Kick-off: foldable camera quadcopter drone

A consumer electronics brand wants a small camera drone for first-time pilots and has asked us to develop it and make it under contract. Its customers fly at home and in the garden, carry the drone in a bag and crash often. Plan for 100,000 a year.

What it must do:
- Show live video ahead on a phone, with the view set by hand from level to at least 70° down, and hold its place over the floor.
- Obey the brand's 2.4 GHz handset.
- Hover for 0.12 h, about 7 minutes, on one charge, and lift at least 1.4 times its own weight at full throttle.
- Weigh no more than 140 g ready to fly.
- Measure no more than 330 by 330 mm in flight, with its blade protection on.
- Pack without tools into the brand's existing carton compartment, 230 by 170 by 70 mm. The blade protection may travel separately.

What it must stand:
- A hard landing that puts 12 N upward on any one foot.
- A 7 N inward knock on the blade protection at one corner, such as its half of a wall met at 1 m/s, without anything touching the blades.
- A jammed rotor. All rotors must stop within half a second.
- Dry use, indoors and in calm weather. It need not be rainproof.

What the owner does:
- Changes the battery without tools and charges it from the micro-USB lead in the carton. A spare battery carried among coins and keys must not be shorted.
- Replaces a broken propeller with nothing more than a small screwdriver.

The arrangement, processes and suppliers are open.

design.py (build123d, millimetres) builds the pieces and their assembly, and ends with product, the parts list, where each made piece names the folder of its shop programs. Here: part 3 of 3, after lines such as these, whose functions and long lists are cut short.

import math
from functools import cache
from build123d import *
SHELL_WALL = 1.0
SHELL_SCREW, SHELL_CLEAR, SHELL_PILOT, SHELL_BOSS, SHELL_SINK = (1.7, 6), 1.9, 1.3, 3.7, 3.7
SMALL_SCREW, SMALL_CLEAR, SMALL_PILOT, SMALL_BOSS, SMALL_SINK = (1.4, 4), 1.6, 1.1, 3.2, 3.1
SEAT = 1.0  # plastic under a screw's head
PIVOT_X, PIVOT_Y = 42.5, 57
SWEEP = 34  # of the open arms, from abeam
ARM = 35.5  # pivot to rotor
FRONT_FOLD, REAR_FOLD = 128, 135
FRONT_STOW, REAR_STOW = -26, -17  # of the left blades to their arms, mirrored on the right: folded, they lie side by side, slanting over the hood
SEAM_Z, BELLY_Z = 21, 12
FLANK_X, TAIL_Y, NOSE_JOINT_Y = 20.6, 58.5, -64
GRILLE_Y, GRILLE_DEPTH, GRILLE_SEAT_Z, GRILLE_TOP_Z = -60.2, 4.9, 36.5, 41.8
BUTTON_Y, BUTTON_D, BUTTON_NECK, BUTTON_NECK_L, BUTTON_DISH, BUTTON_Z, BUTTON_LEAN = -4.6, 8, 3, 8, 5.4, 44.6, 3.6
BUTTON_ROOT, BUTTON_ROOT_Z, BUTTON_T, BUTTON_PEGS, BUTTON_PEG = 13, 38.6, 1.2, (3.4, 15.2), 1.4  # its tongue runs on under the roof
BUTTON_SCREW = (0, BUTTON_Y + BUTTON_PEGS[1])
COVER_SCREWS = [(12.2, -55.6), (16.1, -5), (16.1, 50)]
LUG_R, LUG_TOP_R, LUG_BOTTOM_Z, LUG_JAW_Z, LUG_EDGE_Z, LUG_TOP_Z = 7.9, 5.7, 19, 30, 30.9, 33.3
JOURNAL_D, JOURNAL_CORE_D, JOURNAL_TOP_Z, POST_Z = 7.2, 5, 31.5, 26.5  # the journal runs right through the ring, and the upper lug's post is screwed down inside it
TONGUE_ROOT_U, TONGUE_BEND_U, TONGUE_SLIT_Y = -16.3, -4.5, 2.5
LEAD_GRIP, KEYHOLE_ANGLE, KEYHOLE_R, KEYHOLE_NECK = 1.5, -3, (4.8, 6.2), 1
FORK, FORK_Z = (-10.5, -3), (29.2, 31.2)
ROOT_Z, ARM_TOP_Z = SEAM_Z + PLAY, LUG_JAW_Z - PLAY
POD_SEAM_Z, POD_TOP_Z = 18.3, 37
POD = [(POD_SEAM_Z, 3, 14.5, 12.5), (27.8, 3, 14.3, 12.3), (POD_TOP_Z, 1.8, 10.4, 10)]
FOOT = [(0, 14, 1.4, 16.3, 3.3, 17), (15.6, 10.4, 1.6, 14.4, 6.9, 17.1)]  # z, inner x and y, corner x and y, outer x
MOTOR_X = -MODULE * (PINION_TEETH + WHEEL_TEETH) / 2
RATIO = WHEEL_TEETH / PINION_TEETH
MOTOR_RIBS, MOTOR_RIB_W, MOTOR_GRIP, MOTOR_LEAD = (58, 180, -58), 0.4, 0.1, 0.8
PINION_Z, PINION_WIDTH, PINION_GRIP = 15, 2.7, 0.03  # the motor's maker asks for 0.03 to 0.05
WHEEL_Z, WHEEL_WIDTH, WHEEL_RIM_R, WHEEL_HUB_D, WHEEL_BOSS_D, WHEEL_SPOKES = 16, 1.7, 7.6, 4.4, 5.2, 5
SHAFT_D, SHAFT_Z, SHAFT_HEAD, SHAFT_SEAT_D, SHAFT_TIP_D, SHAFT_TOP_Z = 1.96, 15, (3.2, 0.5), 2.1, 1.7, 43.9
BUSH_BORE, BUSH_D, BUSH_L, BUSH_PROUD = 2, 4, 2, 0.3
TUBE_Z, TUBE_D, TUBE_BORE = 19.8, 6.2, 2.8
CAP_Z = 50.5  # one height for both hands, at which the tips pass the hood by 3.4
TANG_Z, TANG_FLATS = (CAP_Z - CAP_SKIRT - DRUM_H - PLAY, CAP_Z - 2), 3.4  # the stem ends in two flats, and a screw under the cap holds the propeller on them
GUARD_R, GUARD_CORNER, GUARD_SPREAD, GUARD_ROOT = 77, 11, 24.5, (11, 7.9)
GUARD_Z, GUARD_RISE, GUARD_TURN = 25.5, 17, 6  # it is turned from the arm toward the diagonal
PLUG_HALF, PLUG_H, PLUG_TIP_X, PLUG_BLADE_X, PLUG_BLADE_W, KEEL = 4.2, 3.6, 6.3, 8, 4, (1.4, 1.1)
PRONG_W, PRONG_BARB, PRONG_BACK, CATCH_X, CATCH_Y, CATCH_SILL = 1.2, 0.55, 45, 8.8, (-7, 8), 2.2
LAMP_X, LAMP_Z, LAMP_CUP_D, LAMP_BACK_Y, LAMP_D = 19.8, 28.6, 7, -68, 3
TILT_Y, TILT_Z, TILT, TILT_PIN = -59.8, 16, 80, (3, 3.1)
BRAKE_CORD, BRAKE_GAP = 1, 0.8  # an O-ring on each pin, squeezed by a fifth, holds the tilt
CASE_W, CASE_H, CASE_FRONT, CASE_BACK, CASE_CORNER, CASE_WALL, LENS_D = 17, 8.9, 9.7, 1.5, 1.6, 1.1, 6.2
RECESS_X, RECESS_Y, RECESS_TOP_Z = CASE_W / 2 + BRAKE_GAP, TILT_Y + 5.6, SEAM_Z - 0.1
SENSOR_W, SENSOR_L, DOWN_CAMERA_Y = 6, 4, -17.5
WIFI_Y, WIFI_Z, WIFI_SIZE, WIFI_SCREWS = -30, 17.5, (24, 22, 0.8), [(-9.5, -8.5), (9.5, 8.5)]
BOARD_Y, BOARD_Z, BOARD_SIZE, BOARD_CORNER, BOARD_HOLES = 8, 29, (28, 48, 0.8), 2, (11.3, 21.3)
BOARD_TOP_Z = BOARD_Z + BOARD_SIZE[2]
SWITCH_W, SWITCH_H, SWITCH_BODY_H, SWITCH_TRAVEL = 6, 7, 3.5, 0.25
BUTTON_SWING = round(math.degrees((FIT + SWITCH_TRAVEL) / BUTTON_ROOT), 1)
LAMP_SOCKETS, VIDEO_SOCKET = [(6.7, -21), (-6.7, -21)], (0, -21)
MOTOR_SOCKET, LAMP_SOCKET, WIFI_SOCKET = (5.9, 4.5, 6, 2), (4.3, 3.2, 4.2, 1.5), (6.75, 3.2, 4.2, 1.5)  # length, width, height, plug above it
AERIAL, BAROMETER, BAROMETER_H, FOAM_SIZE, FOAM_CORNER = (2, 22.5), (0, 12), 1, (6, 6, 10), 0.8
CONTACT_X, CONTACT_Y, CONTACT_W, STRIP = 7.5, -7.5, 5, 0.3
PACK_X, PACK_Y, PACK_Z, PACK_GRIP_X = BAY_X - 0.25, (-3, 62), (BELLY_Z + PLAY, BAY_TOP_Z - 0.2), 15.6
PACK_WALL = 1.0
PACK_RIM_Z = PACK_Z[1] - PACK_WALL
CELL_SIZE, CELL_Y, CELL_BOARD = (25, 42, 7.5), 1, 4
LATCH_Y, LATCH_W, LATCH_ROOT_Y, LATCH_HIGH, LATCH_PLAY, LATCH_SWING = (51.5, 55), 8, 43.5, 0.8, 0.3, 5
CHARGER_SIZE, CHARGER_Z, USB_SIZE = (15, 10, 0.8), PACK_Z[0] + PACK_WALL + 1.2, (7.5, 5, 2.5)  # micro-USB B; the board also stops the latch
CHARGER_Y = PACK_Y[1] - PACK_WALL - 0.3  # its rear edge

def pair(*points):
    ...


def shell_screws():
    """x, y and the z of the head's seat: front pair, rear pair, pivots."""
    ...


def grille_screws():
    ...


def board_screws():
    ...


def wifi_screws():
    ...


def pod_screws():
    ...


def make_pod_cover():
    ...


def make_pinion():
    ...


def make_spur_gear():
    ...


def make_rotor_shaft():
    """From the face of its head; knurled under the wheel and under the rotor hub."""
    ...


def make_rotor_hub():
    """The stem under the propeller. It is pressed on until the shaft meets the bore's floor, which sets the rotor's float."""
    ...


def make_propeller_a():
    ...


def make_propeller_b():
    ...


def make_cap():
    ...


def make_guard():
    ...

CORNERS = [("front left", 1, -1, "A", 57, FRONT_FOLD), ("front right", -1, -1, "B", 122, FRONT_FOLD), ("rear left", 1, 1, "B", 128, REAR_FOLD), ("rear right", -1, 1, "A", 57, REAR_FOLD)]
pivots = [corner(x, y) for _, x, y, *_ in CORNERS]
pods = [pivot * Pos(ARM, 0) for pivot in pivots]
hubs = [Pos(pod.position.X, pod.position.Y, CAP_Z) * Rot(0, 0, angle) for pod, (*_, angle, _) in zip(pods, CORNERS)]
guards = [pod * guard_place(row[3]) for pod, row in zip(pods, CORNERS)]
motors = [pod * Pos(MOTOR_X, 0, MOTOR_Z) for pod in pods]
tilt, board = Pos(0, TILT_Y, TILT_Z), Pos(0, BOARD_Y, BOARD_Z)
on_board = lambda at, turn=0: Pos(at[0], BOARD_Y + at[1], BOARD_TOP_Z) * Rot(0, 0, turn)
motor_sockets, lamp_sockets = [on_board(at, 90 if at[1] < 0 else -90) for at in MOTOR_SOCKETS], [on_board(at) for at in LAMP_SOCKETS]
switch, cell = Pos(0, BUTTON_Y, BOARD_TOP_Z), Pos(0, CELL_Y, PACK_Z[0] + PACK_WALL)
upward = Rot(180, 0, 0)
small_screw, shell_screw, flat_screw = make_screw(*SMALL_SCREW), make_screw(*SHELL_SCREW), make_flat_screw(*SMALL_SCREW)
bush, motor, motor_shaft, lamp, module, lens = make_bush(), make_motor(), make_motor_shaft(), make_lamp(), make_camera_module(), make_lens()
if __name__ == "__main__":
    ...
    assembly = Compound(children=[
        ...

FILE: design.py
        *[pod * make_pod_cover() for pod in pods],  # Pod cover
        *[place * make_guard() for place in guards],  # Guard
        *[pod * place * bush for pod in pods for place in (Pos(0, 0, TUBE_Z - BUSH_PROUD), Pos(0, 0, POD_TOP_Z + BUSH_PROUD) * upward)],  # Bush
        *[place * motor for place in motors],  # Motor
        *[place * motor_shaft for place in motors],  # Motor shaft
        *[pod * Pos(MOTOR_X, 0, PINION_Z) * make_pinion() for pod in pods],  # Pinion
        *[pod * Pos(0, 0, WHEEL_Z) * make_spur_gear() for pod in pods],  # Spur gear
        *[pod * Pos(0, 0, SHAFT_Z) * make_rotor_shaft() for pod in pods],  # Rotor shaft
        *[hub * Pos(0, 0, -CAP_Z) * make_rotor_hub() for hub in hubs],  # Rotor hub
        *[hubs[k] * make_propeller_a() for k in (0, 3)],  # Propeller A
        *[hubs[k] * make_propeller_b() for k in (1, 2)],  # Propeller B
        *[hub * make_cap() for hub in hubs],  # Cap
        *[hub * Pos(0, 0, TANG_Z[1] + SEAT - CAP_Z) * small_screw for hub in hubs],  # Propeller screw
        *[Pos(at) * upward * shell_screw for at in shell_screws()],  # Shell screw
        *[pod * Pos(x, y, z - SEAT) * upward * small_screw for pod in pods for x, y, z in pod_screws()],  # Pod screw
        *[Pos(*at, BELLY_Z - SEAT) * upward * flat_screw for at in pair(*COVER_SCREWS)],  # Cover screw
        *[Pos(*at, BOARD_TOP_Z) * small_screw for at in board_screws()],  # Board screw
        *[Pos(*at, WIFI_Z + WIFI_SIZE[2]) * small_screw for at in wifi_screws()],  # Wi-Fi screw
        *[Pos(*at, GRILLE_SEAT_Z - SHELL_WALL) * upward * small_screw for at in grille_screws()],  # Grille screw
        Pos(*BUTTON_SCREW, BUTTON_ROOT_Z - BUTTON_T) * upward * small_screw,  # Button screw-1
    ])

    def put(*copies, way=(0, 0, 1), travel=20):
        return {"put": list(copies), "from": list(way), "travel": travel}

    def copies(name, first, last):
        return [f"{name}-{k}" for k in range(first, last + 1)]

    def lead(d, finish, points, start, end):
        """A cable through (body, point) pairs, which leaves along start and arrives along end."""
        spots = [Vector(p) for _, p in points]
        ways = [Vector(start), *((b - a).normalized() + (c - b).normalized() for a, b, c in zip(spots, spots[1:], spots[2:])), Vector(end)]
        return {"d": d, "finish": finish, "through": [[body, p, way.normalized()] for (body, _), p, way in zip(points, spots, ways)]}

    def on(body, *points):
        return [(body, p) for p in points]

    def blades(k, to_arm):
        """The rotor's turn that brings its blades to this angle with its arm."""
        name, x_side, _, hand, angle, _ = CORNERS[k]
        return {f"{name} rotor": (-1 if hand == "A" else 1) * ((pods[k].orientation.Z + x_side * to_arm - angle + 90) % 180 - 90)}

    def before_folding(k):
        """The side's guards are pulled off. The rear arm folds first, past front blades that stand abeam; the front arm folds after it."""
        front, rear = k % 2, k % 2 + 2
        guards_off = {f"{CORNERS[j][0]} guard": 14 for j in (front, rear)}
        return guards_off | blades(rear, REAR_STOW) | (blades(front, SWEEP) if k == rear else blades(front, FRONT_STOW) | {f"{CORNERS[rear][0]} fold": REAR_FOLD})

    UP, DOWN, AFT, FORE = (0, 0, 1), (0, 0, -1), (0, 1, 0), (0, -1, 0)
    bodies = {"frame": [], "camera": ["Camera front-1", "Camera back-1", "Camera module-1", "Camera lens-1", *copies("Friction ring", 1, 2)], "plunger": ["Switch plunger-1"],
              "battery": ["Battery tray-1", "Battery lid-1", "Cell-1", "Cell protection-1", "Charger-1", *copies("Battery terminal", 1, 2)]}
    joins = [["Nose-1", "Lower shell-1", "press"], ["Camera back-1", "Camera front-1", "snap"], ["Camera module-1", "Camera front-1", "glue"], ["Camera module-2", "Belly cover-1", "glue"],
             ["Barometer foam-1", "Upper shell-1", "glue"], ["Charger-1", "Battery tray-1", "glue"], *([f"Camera lens-{k}", f"Camera module-{k}", "glue"] for k in (1, 2)),
             ["Battery lid-1", "Battery tray-1", "weld"],  # by ultrasound, along the lid's ridge
             ["Cell-1", "Battery tray-1", "glue"], ["Cell protection-1", "Cell-1", "glue"],  # the cell lies on adhesive tape, and its board is welded to its tabs and taped
             *([f"Lamp bezel-{k}", other, "glue"] for k in (1, 2) for other in ("Nose-1", f"Lamp-{k}")),
             *([copy, "Flight board-1", "solder"] for copy in ["Power switch-1", "Video socket-1", *copies("Motor socket", 1, 4), *copies("Lamp socket", 1, 2), *copies("Leaf contact", 1, 2)]),
             *([f"{kind} plug-{k}", f"{kind} socket-{k}", "press"] for kind, count in (("Motor", 4), ("Lamp", 2), ("Video", 1)) for k in range(1, count + 1))]  # plugs hold by their friction locks
    joints = [{"name": "camera tilt", "type": "hinge", "on": "frame", "moves": "camera", "at": tilt.position, "axis": [1, 0, 0], "range": [0, TILT], "holds_by": ["Friction ring-1", "Lower shell-1"]},
              {"name": "battery", "type": "slide", "on": "frame", "moves": "battery", "at": [0, TAIL_Y, TILT_Z], "axis": AFT, "range": [0, TAIL_Y - PACK_Y[0] + 2], "comes_out": True,
               "after": {"battery latch": LATCH_SWING}, "holds_by": ["battery latch", "Belly cover-1"]},
              {"name": "switch", "type": "slide", "on": "frame", "moves": "plunger", "at": switch.position + Vector(0, 0, SWITCH_H), "axis": DOWN, "range": [0, SWITCH_TRAVEL]}]
    limbs = [{"name": "button", "of": "Power button-1", "box": [[-BUTTON_D, -BUTTON_D, -10], [BUTTON_D, BUTTON_ROOT - 0.1, 1]],
              "at": [0, BUTTON_Y + BUTTON_ROOT - 0.1, BUTTON_ROOT_Z - BUTTON_T / 2], "axis": [1, 0, 0], "range": [0, BUTTON_SWING]},
             {"name": "battery latch", "of": "Battery tray-1", "box": [[-LATCH_W / 2 - 0.2, LATCH_ROOT_Y, 10], [LATCH_W / 2 + 0.2, LATCH_Y[1] + 0.2, PACK_Z[0] + 2]],
              "at": [0, LATCH_ROOT_Y, PACK_Z[0] + PACK_WALL / 2], "axis": [1, 0, 0], "range": [0, LATCH_SWING]}]
    followers = [{"joint": "switch", "between": ["Switch plunger-1", "button"], "toward": -1}]
    stops = [{"joint": "camera tilt", "at": 0, "between": ["Camera front-1", "Lower shell-1"]}, {"joint": "camera tilt", "at": TILT, "between": ["Camera front-1", "Belly cover-1"]},
             {"joint": "battery", "at": 0, "between": ["Battery tray-1", "Lower shell-1"]}]
    couples, drives, cables, arm_steps, rotor_steps = [], [], [], [], []

    for k, (name, x_side, y_side, hand, angle, fold) in enumerate(CORNERS):
        n, pod, turn = k + 1, pods[k], 1 if hand == "A" else -1
        arm, prop = (f"{piece} {hand}-{1 if y_side < 0 else 2}" for piece in ("Arm", "Propeller"))
        bushes, screws = copies("Bush", 2 * k + 1, 2 * k + 2), copies("Pod screw", 3 * k + 1, 3 * k + 3)
        outward = guards[k].x_axis.direction
        bodies |= {f"{name} arm": [arm, f"Pod cover-{n}", f"Motor-{n}", *bushes, *screws], f"{name} motor": [f"Motor shaft-{n}", f"Pinion-{n}"],
                   f"{name} rotor": [f"Rotor shaft-{n}", f"Spur gear-{n}", f"Rotor hub-{n}", prop, f"Propeller screw-{n}", f"Cap-{n}"], f"{name} guard": [f"Guard-{n}"]}
        joins += [[a, b, "press"] for a, b in ((f"Motor-{n}", arm), (bushes[0], arm), (bushes[1], arm), (f"Pinion-{n}", f"Motor shaft-{n}"),
                                               (f"Spur gear-{n}", f"Rotor shaft-{n}"), (f"Rotor hub-{n}", f"Rotor shaft-{n}"), (f"Cap-{n}", prop))]
        joints += [{"name": f"{name} fold", "type": "hinge", "on": "frame", "moves": f"{name} arm", "at": pivots[k].position + Vector(0, 0, POST_Z + 1), "axis": [0, 0, turn], "range": [0, fold],
                    "after": before_folding(k), "holds_by": [f"{name} detent", arm]},
                   {"name": f"{name} rotor", "type": "hinge", "on": f"{name} arm", "moves": f"{name} rotor", "at": pod.position + Vector(0, 0, POD_TOP_Z - 1), "axis": [0, 0, -turn]},
                   {"name": f"{name} motor", "type": "hinge", "on": f"{name} arm", "moves": f"{name} motor", "at": motors[k].position, "axis": [0, 0, -turn]},
                   {"name": f"{name} guard", "type": "slide", "on": f"{name} arm", "moves": f"{name} guard", "at": (guards[k] * Pos(CATCH_X + 4, 0, GUARD_Z)).position, "axis": outward, "range": [0, 14],
                    "comes_out": True, "holds_by": [f"{name} prong one", arm]}]  # both prongs hold it
        stops += [{"joint": f"{name} fold", "at": at, "between": [arm, "Upper shell-1"]} for at in (0, fold)] + [{"joint": f"{name} guard", "at": 0, "between": [f"Guard-{n}", arm]}]
        couples.append({"follows": f"{name} motor", "drive": f"{name} rotor", "ratio": -RATIO, "between": [f"Pinion-{n}", f"Spur gear-{n}"]})
        # 0.71 mN m an ampere through 47 : 9 at 90 %: 1.4 A rated, 2.2 A peak. The rotor lifts its share at 4540 rpm, and 1.6 times that at its full 5800
        drives.append({"joint": f"{name} rotor", "by": [f"Motor-{n}", f"Motor shaft-{n}"], "rated": 0.0043, "peak": 0.007, "speed": 35000})

        # The tongue lies aslant, so the box holds only its tip; all of it bends, as if about a third of its length from its root
        corners = [(x_side * (PIVOT_X + u), y_side * (PIVOT_Y - v), z) for u, v, z in ((-3.7, JOURNAL_D / 2 + 1.4, LUG_BOTTOM_Z - 0.5), (LUG_R, 2 * LUG_R, SEAM_Z + 1))]
        limbs.append({"name": f"{name} detent", "of": "Lower shell-1", "box": [list(map(min, *corners)), list(map(max, *corners))],
                      "at": (pivots[k] * Pos(TONGUE_ROOT_U + 4, turn * (TONGUE_SLIT_Y + LUG_R) / 2, (SEAM_Z + LUG_BOTTOM_Z) / 2)).position, "axis": pivots[k].y_axis.direction, "range": [0, 6.5]})
        followers.append({"joint": f"{name} detent", "between": [f"{name} detent", arm], "toward": -1})
        for side, word in ((1, "one"), (-1, "two")):
            neck, span = sum(POD[0][1:3]) - 1.1, (side * (PLUG_BLADE_W / 2 + 0.1), side * (PLUG_HALF + PRONG_BARB + 0.05))
            limbs.append({"name": f"{name} prong {word}", "of": f"Guard-{n}", "box": [[PLUG_TIP_X - 1, min(span), GUARD_Z - PLUG_H], [neck, max(span), GUARD_Z + PLUG_H]],
                          "at": (guards[k] * Pos(neck, side * (PLUG_HALF - PRONG_W / 2), GUARD_Z)).position, "axis": [0, 0, side], "range": [0, 4]})
            followers.append({"joint": f"{name} prong {word}", "between": [f"{name} prong {word}", arm], "toward": -1})

        # Red and white are plus and go to pin 1 of the socket, whichever way that is turned; the two hands take them from opposite brushes
        for side, colour in zip((1, -1), ("red", "blue") if hand == "A" else ("white", "black")):
            place, apart = lambda u, v, z: (pod * Pos(u, turn * v, z)).position, side * LEAD_GRIP / 4
            in_keyhole = lambda r, z: place(r - ARM, r * math.sin(math.radians(KEYHOLE_ANGLE)) + apart, z)
            round_journal = lambda degrees: place(*tuple(Vector(4.55 - 0.42 * side, 0).rotate(Axis.Z, degrees) - Vector(ARM, 0))[:2], ARM_TOP_Z + 0.55)
            plug = (motor_sockets[k] * Pos(-side, 0, sum(MOTOR_SOCKET[2:]))).position
            in_body = [(26.6, -49.3, 30.2), (21, -41, 32.5), (14.5, -27, 37), (11.5, -12, 40.3)] if y_side < 0 else [(22.3, 47.6, 29.9), (17.6, 43.6, 31.5), (14.3, 37, 35.5), (11.6, 29.5, 39)]
            points = [*on(f"{name} arm", *(place(MOTOR_X + u, side * v, z) for u, v, z in ((1.4, 0.6, 38.8), (2.8, 0.6, 38.9), (4.15, 0.6, 38.35), (4.55, 0.6, 36.9), (4.65, 0.7, 33.5), (5.2, 2, 29.8), (3.6, 4.3, 27.4), (0, 5.3, 26.4), (-7.8, 3.6, 26.2))),
                          in_keyhole(10, 26.2), in_keyhole(7, 27), in_keyhole(5.5, 29.3), round_journal(35), round_journal(90)),
                      *on("frame", place(-ARM - 5.4, 1.2 - apart, ARM_TOP_Z + 0.55), place(FORK[0] - ARM, FORK[1] - apart, FORK_Z[0] + 0.6),
                          *((x_side * (a + 0.4 * side), b + 0.3 * side * (abs(b) > 45) * -y_side, c) for a, b, c in in_body), plug + Vector(0, 2.6 * y_side, 2.3), plug)]
            cables.append(lead(MOTOR_LEAD, f"{colour} pvc", points, pod.x_axis.direction, DOWN))

        arm_steps += [{"group": f"{name} motor", "steps": [put(f"Motor-{n}", f"Motor shaft-{n}"), put(f"Pinion-{n}", way=DOWN, travel=6)]},
                      {"group": f"{name} shaft", "steps": [put(f"Rotor shaft-{n}"), put(f"Spur gear-{n}", travel=32)]},
                      {"group": f"{name} arm", "steps": [put(arm), put(bushes[0], way=DOWN, travel=6), put(bushes[1], travel=6), put(f"@{name} motor", way=DOWN, travel=26), put(f"@{name} shaft", way=DOWN, travel=32),
                                                         put(f"Rotor hub-{n}", travel=10), put(f"Pod cover-{n}", way=DOWN, travel=12), put(*screws, way=DOWN)]}]
        rotor_steps += [put(prop, travel=12), put(f"Propeller screw-{n}", travel=8), put(f"Cap-{n}", travel=6), put(f"Guard-{n}", way=outward, travel=14)]

    for side, socket in zip((1, -1), lamp_sockets):
        plug = socket.position + Vector(0, 0, sum(LAMP_SOCKET[2:]))
        for wire, colour in ((-1, "red"), (1, "black")):
            cables.append(lead(0.5, f"{colour} pvc", on("frame", (side * LAMP_X + 1.25 * wire, LAMP_BACK_Y + 6, LAMP_Z), (side * 16 + 0.6 * wire, -57.5, LAMP_Z + 0.5), (side * 10 + 0.4 * wire, -42, 32), (side * 6.5 + 0.6 * wire, -22, 37.5),
                                                          plug + Vector(0.6 * wire, -2.4, 2.4), plug + Vector(0.6 * wire, 0, 0)), AFT, DOWN))
    # Plus comes straight from the cell; minus passes the protection board, which switches it
    inside_y, over_z, charger_top = PACK_Y[0] + PACK_WALL + 2 * STRIP, PACK_RIM_Z - 0.6, CHARGER_Z + CHARGER_SIZE[2]
    cables += [lead(1.4, "red pvc", on("battery", (CONTACT_X, CELL_Y + CELL_BOARD, 19.2), (CONTACT_X, CELL_Y + 1, 19.3), (CONTACT_X, inside_y, 19.4)), FORE, FORE),
               lead(1.4, "black pvc", on("battery", (-CONTACT_X, CELL_Y, 16.5), (-CONTACT_X, inside_y, 16.5)), FORE, FORE)]
    for side, colour in ((1, "red"), (-1, "black")):
        cables.append(lead(0.6, f"{colour} pvc", on("battery", (side * 3, CHARGER_Y - 8.5, charger_top), (side * 3, CHARGER_Y - 11, 19.8), *((side * 3, CELL_Y + y, over_z) for y in (44, 41, 24, 9, 6)),
                                                      (side * 3, CELL_Y + 2.4, 20.2), (side * 3, CELL_Y + 2, 17.35)), UP, DOWN))
    video = on_board(VIDEO_SOCKET).position + Vector(0, 0, sum(WIFI_SOCKET[2:]))
    wifi_top = WIFI_Z + WIFI_SIZE[2]
    for x, colour in ((-1.875, "black"), (-0.625, "yellow"), (0.625, "green"), (1.875, "red")):
        cables.append(lead(0.6, f"{colour} pvc", on("frame", (9.4 + x, WIFI_Y, wifi_top), (7 + x, WIFI_Y + 1, 28), (1.5 + x, WIFI_Y + 7, video.Z + 1.5), video + Vector(x, -4, 4), video + Vector(x, 0, 0)), UP, DOWN))
    cables += [lead(0.3, "orange plastic", [*on("camera", (0, TILT_Y - CASE_FRONT + CASE_WALL + SENSOR_L, TILT_Z), (0, TILT_Y + 2.4, TILT_Z)), *on("frame", (0, RECESS_Y + 2, 17.6), (0, -48, 14), (0, -44, 18), (0, WIFI_Y - WIFI_SIZE[1] / 2 + 0.25, wifi_top + 0.7))], AFT, AFT),
               lead(0.3, "orange plastic", on("frame", (0, DOWN_CAMERA_Y + SENSOR_W / 2, BELLY_Z + 3.3), (0, DOWN_CAMERA_Y + 5.2, 17.1), (0, DOWN_CAMERA_Y + 3, wifi_top + 0.7), (0, WIFI_Y + WIFI_SIZE[1] / 2 - 0.25, wifi_top + 0.7)), AFT, FORE),
               lead(0.6, "black pvc", on("frame", (-10, WIFI_Y, wifi_top), (-10, WIFI_Y - 4, 23), (-5, WIFI_Y - 16, 24), (12, WIFI_Y - 18, 24)), UP, (1, 0, 0)),  # Wi-Fi aerial
               lead(0.6, "white pvc", on("frame", on_board(AERIAL).position, (AERIAL[0], BOARD_Y + 26, 33), (0, BOARD_Y + 36, 30), (0, TAIL_Y - 3, 27)), UP, AFT)]  # radio aerial

    def moulded(folder, finish, material="ABS"):
        return {"folder": folder, "material": material, "finish": finish}

    def unit(name, material, finish, grams):
        return {"bought": name, "material": material, "finish": finish, "grams": grams}

    black, charcoal, grey = "#1c1c1e plastic", "#303033 plastic", "#626265 plastic"
    motor_name = "coreless motor 7 x 20, shaft 1, 3.7 V, 48000 rpm, 1.4 A"
    camera_name = "camera module 6 x 6 with lens and flat cable, 2.8 V"
    switch_name = "tactile switch 6 x 6 x 7, surface mount, 1.6 N"
    cell_name = "lithium polymer pouch cell 752540, 3.7 V, 650 mAh, 25 C, with 12 A protection board and thermistor"
    small = {"bought": "TAPPING %gx%g" % SMALL_SCREW}

    product = {
        "name": "Folding camera quadcopter",
        "yearly": 100000,
        "pieces": {
            "Lower shell": moulded("lower_shell", black, "PC/ABS"),
            "Upper shell": moulded("upper_shell", "#515154 plastic", "PC/ABS"),
            "Power button": moulded("power_button", "#515154 plastic"),
            "Belly cover": moulded("belly_cover", black),
            "Nose": moulded("nose", charcoal),
            "Grille": moulded("grille", "black plastic"),
            "Lamp bezel": moulded("lamp_bezel", "#232327 plastic", "PC"),
            "Camera front": moulded("camera_front", black),
            "Camera back": moulded("camera_back", black),
            "Battery tray": moulded("battery_tray", black),
            "Battery lid": moulded("battery_lid", black),
            "Arm A": moulded("arm_a", charcoal),
            "Arm B": moulded("arm_b", charcoal),
            "Pod cover": moulded("pod_cover", black),
            "Guard": moulded("guard", "#3c3c3f plastic"),
            "Propeller A": moulded("propeller_a", grey, "PP"),
            "Propeller B": moulded("propeller_b", grey, "PP"),
            "Cap": moulded("cap", black),
            "Pinion": moulded("pinion", "white plastic", "acetal (POM)"),
            "Spur gear": moulded("spur_gear", "white plastic", "PA6"),
            "Rotor hub": moulded("rotor_hub", black, "PA6"),
            "Rotor shaft": {"folder": "rotor_shaft", "material": "stainless steel 304", "finish": "steel"},
            "Leaf contact": {"folder": "leaf_contact", "material": "phosphor bronze", "finish": "nickel", "flexible": True},
            "Battery terminal": {"folder": "battery_terminal", "material": "brass C260", "finish": "nickel"},
            "Flight board": {"folder": "flight_board", "material": "FR4", "finish": "green"},
            "Barometer foam": {"folder": "barometer_foam", "material": "foam", "finish": "black foam"},
            "Bush": unit("sintered bronze bush %g x %g x %g, oiled" % (BUSH_BORE, BUSH_D, BUSH_L), "sintered bronze", "bronze", 0.12),
            "Motor": unit(motor_name, "steel, nickel plated", "nickel", 3.3),
            "Motor shaft": unit(motor_name, "stainless steel", "steel", 0.18),
            "Lamp": {"bought": "LED 3", "finish": "clear"},
            "Camera module": unit(camera_name, "plastic", "black plastic", 0.3),
            "Camera lens": unit(camera_name, "glass", "#24493a glass", 0.05),
            "Wi-Fi board": unit("Wi-Fi video module for two cameras, with serial port, 3.7 V 1 W", "FR4", "#1b3f8f plastic", 1.8),
            "Power switch": unit(switch_name, "pa6", "black plastic", 0.25),
            "Switch plunger": unit(switch_name, "pom", "grey plastic", 0.06),
            "Motor socket": unit("board socket JST PH, 2 pins, 2 mm, 2 A", "pa6", "white plastic", 0.12),
            "Motor plug": unit("crimp plug JST PH, 2 pins, 2 mm, 2 A", "pa6", "white plastic", 0.08),
            "Lamp socket": unit("board socket PicoBlade, 2 pins, 1.25 mm, 1 A", "pa6", "white plastic", 0.05),
            "Lamp plug": unit("crimp plug PicoBlade, 2 pins, 1.25 mm, 1 A", "pa6", "white plastic", 0.03),
            "Video socket": unit("board socket PicoBlade, 4 pins, 1.25 mm, 1 A", "pa6", "white plastic", 0.07),
            "Video plug": unit("crimp plug PicoBlade, 4 pins, 1.25 mm, 1 A", "pa6", "white plastic", 0.05),
            "Cell": unit(cell_name, "foil pouch, lithium polymer", "silver foil", 14.5),
            "Cell protection": unit(cell_name, "circuit board under polyimide tape", "yellow tape", 0.5),
            "Charger": unit("charging module for one lithium cell, micro-USB, 5 V in, 4.2 V 0.5 A out", "FR4", "#1b3f8f plastic", 0.55),
            "Friction ring": {"bought": "ORING %gx%g" % (TILT_PIN[0], BRAKE_CORD)},
            "Cover screw": {"bought": "WOOD %gx%g" % SMALL_SCREW},  # a countersunk tapping screw for plastics
            "Shell screw": {"bought": "TAPPING %gx%g" % SHELL_SCREW},
            "Pod screw": small, "Propeller screw": small, "Board screw": small, "Wi-Fi screw": small, "Grille screw": small, "Button screw": small,
        },
        "balances": True,  # it flies
        "bodies": bodies, "joins": joins, "joints": joints, "stops": stops, "couples": couples, "drives": drives, "limbs": limbs, "followers": followers,
        # Rails: the cell gives 3.7 V, 4.5 A in hover and 9 A for seconds, through the terminals and the leaf contacts to the flight board; its regulator gives 3.0 V, 60 mA to the controller, the radio and the sensors.
        # The charger in the battery module takes 5 V from USB and feeds the cell through its protection board.
        # Each motor (1.4 A, 2.2 A for seconds) hangs on its own MOSFET by two leads and a plug, and a second MOSFET shorts its leads as a brake, never while the first is on; each lamp (15 mA) on a resistor by two leads, both on a ninth MOSFET.
        # A 3 milliohm shunt in the cell's return feeds an analogue input through an amplifier, 0.15 V an ampere: a jammed rotor draws 5.6 A, and the controller cuts the power to all four motors within 0.1 s and brakes them.
        # The Wi-Fi board (0.3 A) has plus, minus and a serial line each way, for the phone's commands, the downward camera's drift and the shutter. Both cameras hang on it by flat cables. The two aerials are wires with an open end.
        # No switch lies in the supply: the power button is an input of the controller, which turns the MOSFETs off, sends the Wi-Fi board to sleep and sleeps. Inertial sensor and barometer are on the board; there are no encoders.
        "cables": cables,
        "order": [
            *arm_steps,
            {"group": "camera", "steps": [put("Camera front-1"), put("Camera module-1", "Camera lens-1", way=AFT, travel=14), put("Camera back-1", way=AFT, travel=9),
                                          put("Friction ring-1", way=(1, 0, 0), travel=6), put("Friction ring-2", way=(-1, 0, 0), travel=6)]},
            {"group": "belly", "steps": [put("Belly cover-1"), put("Camera module-2", "Camera lens-2", travel=8), put("Wi-Fi board-1"), put(*copies("Wi-Fi screw", 1, 2))]},
            {"group": "board", "steps": [put("Flight board-1"), put("Power switch-1", "Switch plunger-1"), put(*copies("Motor socket", 1, 4), *copies("Lamp socket", 1, 2), "Video socket-1"),
                                         put(*copies("Leaf contact", 1, 2), way=DOWN, travel=5)]},
            {"group": "nose", "steps": [put("Nose-1"), put(*copies("Lamp bezel", 1, 2), way=AFT, travel=16), put(*copies("Lamp", 1, 2), way=AFT, travel=16)]},
            {"group": "top", "steps": [put("Upper shell-1"), put("Grille-1", travel=10), put("Power button-1", "Barometer foam-1", way=DOWN, travel=26),
                                       put(*copies("Grille screw", 1, 2), "Button screw-1", way=DOWN, travel=26)]},
            {"group": "battery", "steps": [put("Battery tray-1"), put(*copies("Battery terminal", 1, 2), travel=12), put("Cell-1", "Cell protection-1", travel=14),
                                           put("Charger-1", travel=12), put("Battery lid-1", travel=8)]},
            put("Lower shell-1"), put("@camera", way=DOWN), put("@belly", way=DOWN), put(*copies("Cover screw", 1, 6), way=DOWN),
            put("@board"), put(*copies("Board screw", 1, 4)), put("@nose"), *(put(f"@{name} arm", travel=32) for name, *_ in CORNERS),
            put(*copies("Motor plug", 1, 4), *copies("Lamp plug", 1, 2), "Video plug-1", travel=8), put("@top", travel=25), put(*copies("Shell screw", 1, 8), way=DOWN),
            *rotor_steps, put("@battery", way=AFT, travel=65),
        ],
        "show": [
            {"move": {"front left fold": 70, "rear right fold": 70}, "seconds": 0.6},
            {"move": {"front left fold": 0, "rear right fold": 0}, "seconds": 0.6},
            {"move": {"front right fold": 70, "rear left fold": 70}, "seconds": 0.6},
            {"move": {"front right fold": 0, "rear left fold": 0}, "seconds": 0.6},
            {"move": {"button": BUTTON_SWING}, "light": True, "seconds": 0.3},
            {"move": {"button": 0, "camera tilt": 45}, "seconds": 0.6},
            {"move": {f"{name} rotor": 2520 for name, *_ in CORNERS}, "seconds": 3, "steady": True},
        ],
        "spec": {"grams": 112, "volts": 3.7, "watts": 17, "run_hours": 0.12,
                 "loads": [*({"on": f"Pod cover-{k + 1}", "newtons": 12, "way": UP, "at": (pods[k] * Pos(FOOT[0][3], 0)).position} for k in (0, 2)),  # a hard landing on one foot
                           {"on": "Guard-1", "newtons": 7, "way": -guards[0].x_axis.direction, "at": (guards[0] * Pos(GUARD_R, 0, GUARD_Z + GUARD_RISE)).position}]},  # a knock: its half of a wall met at 1 m/s
    }
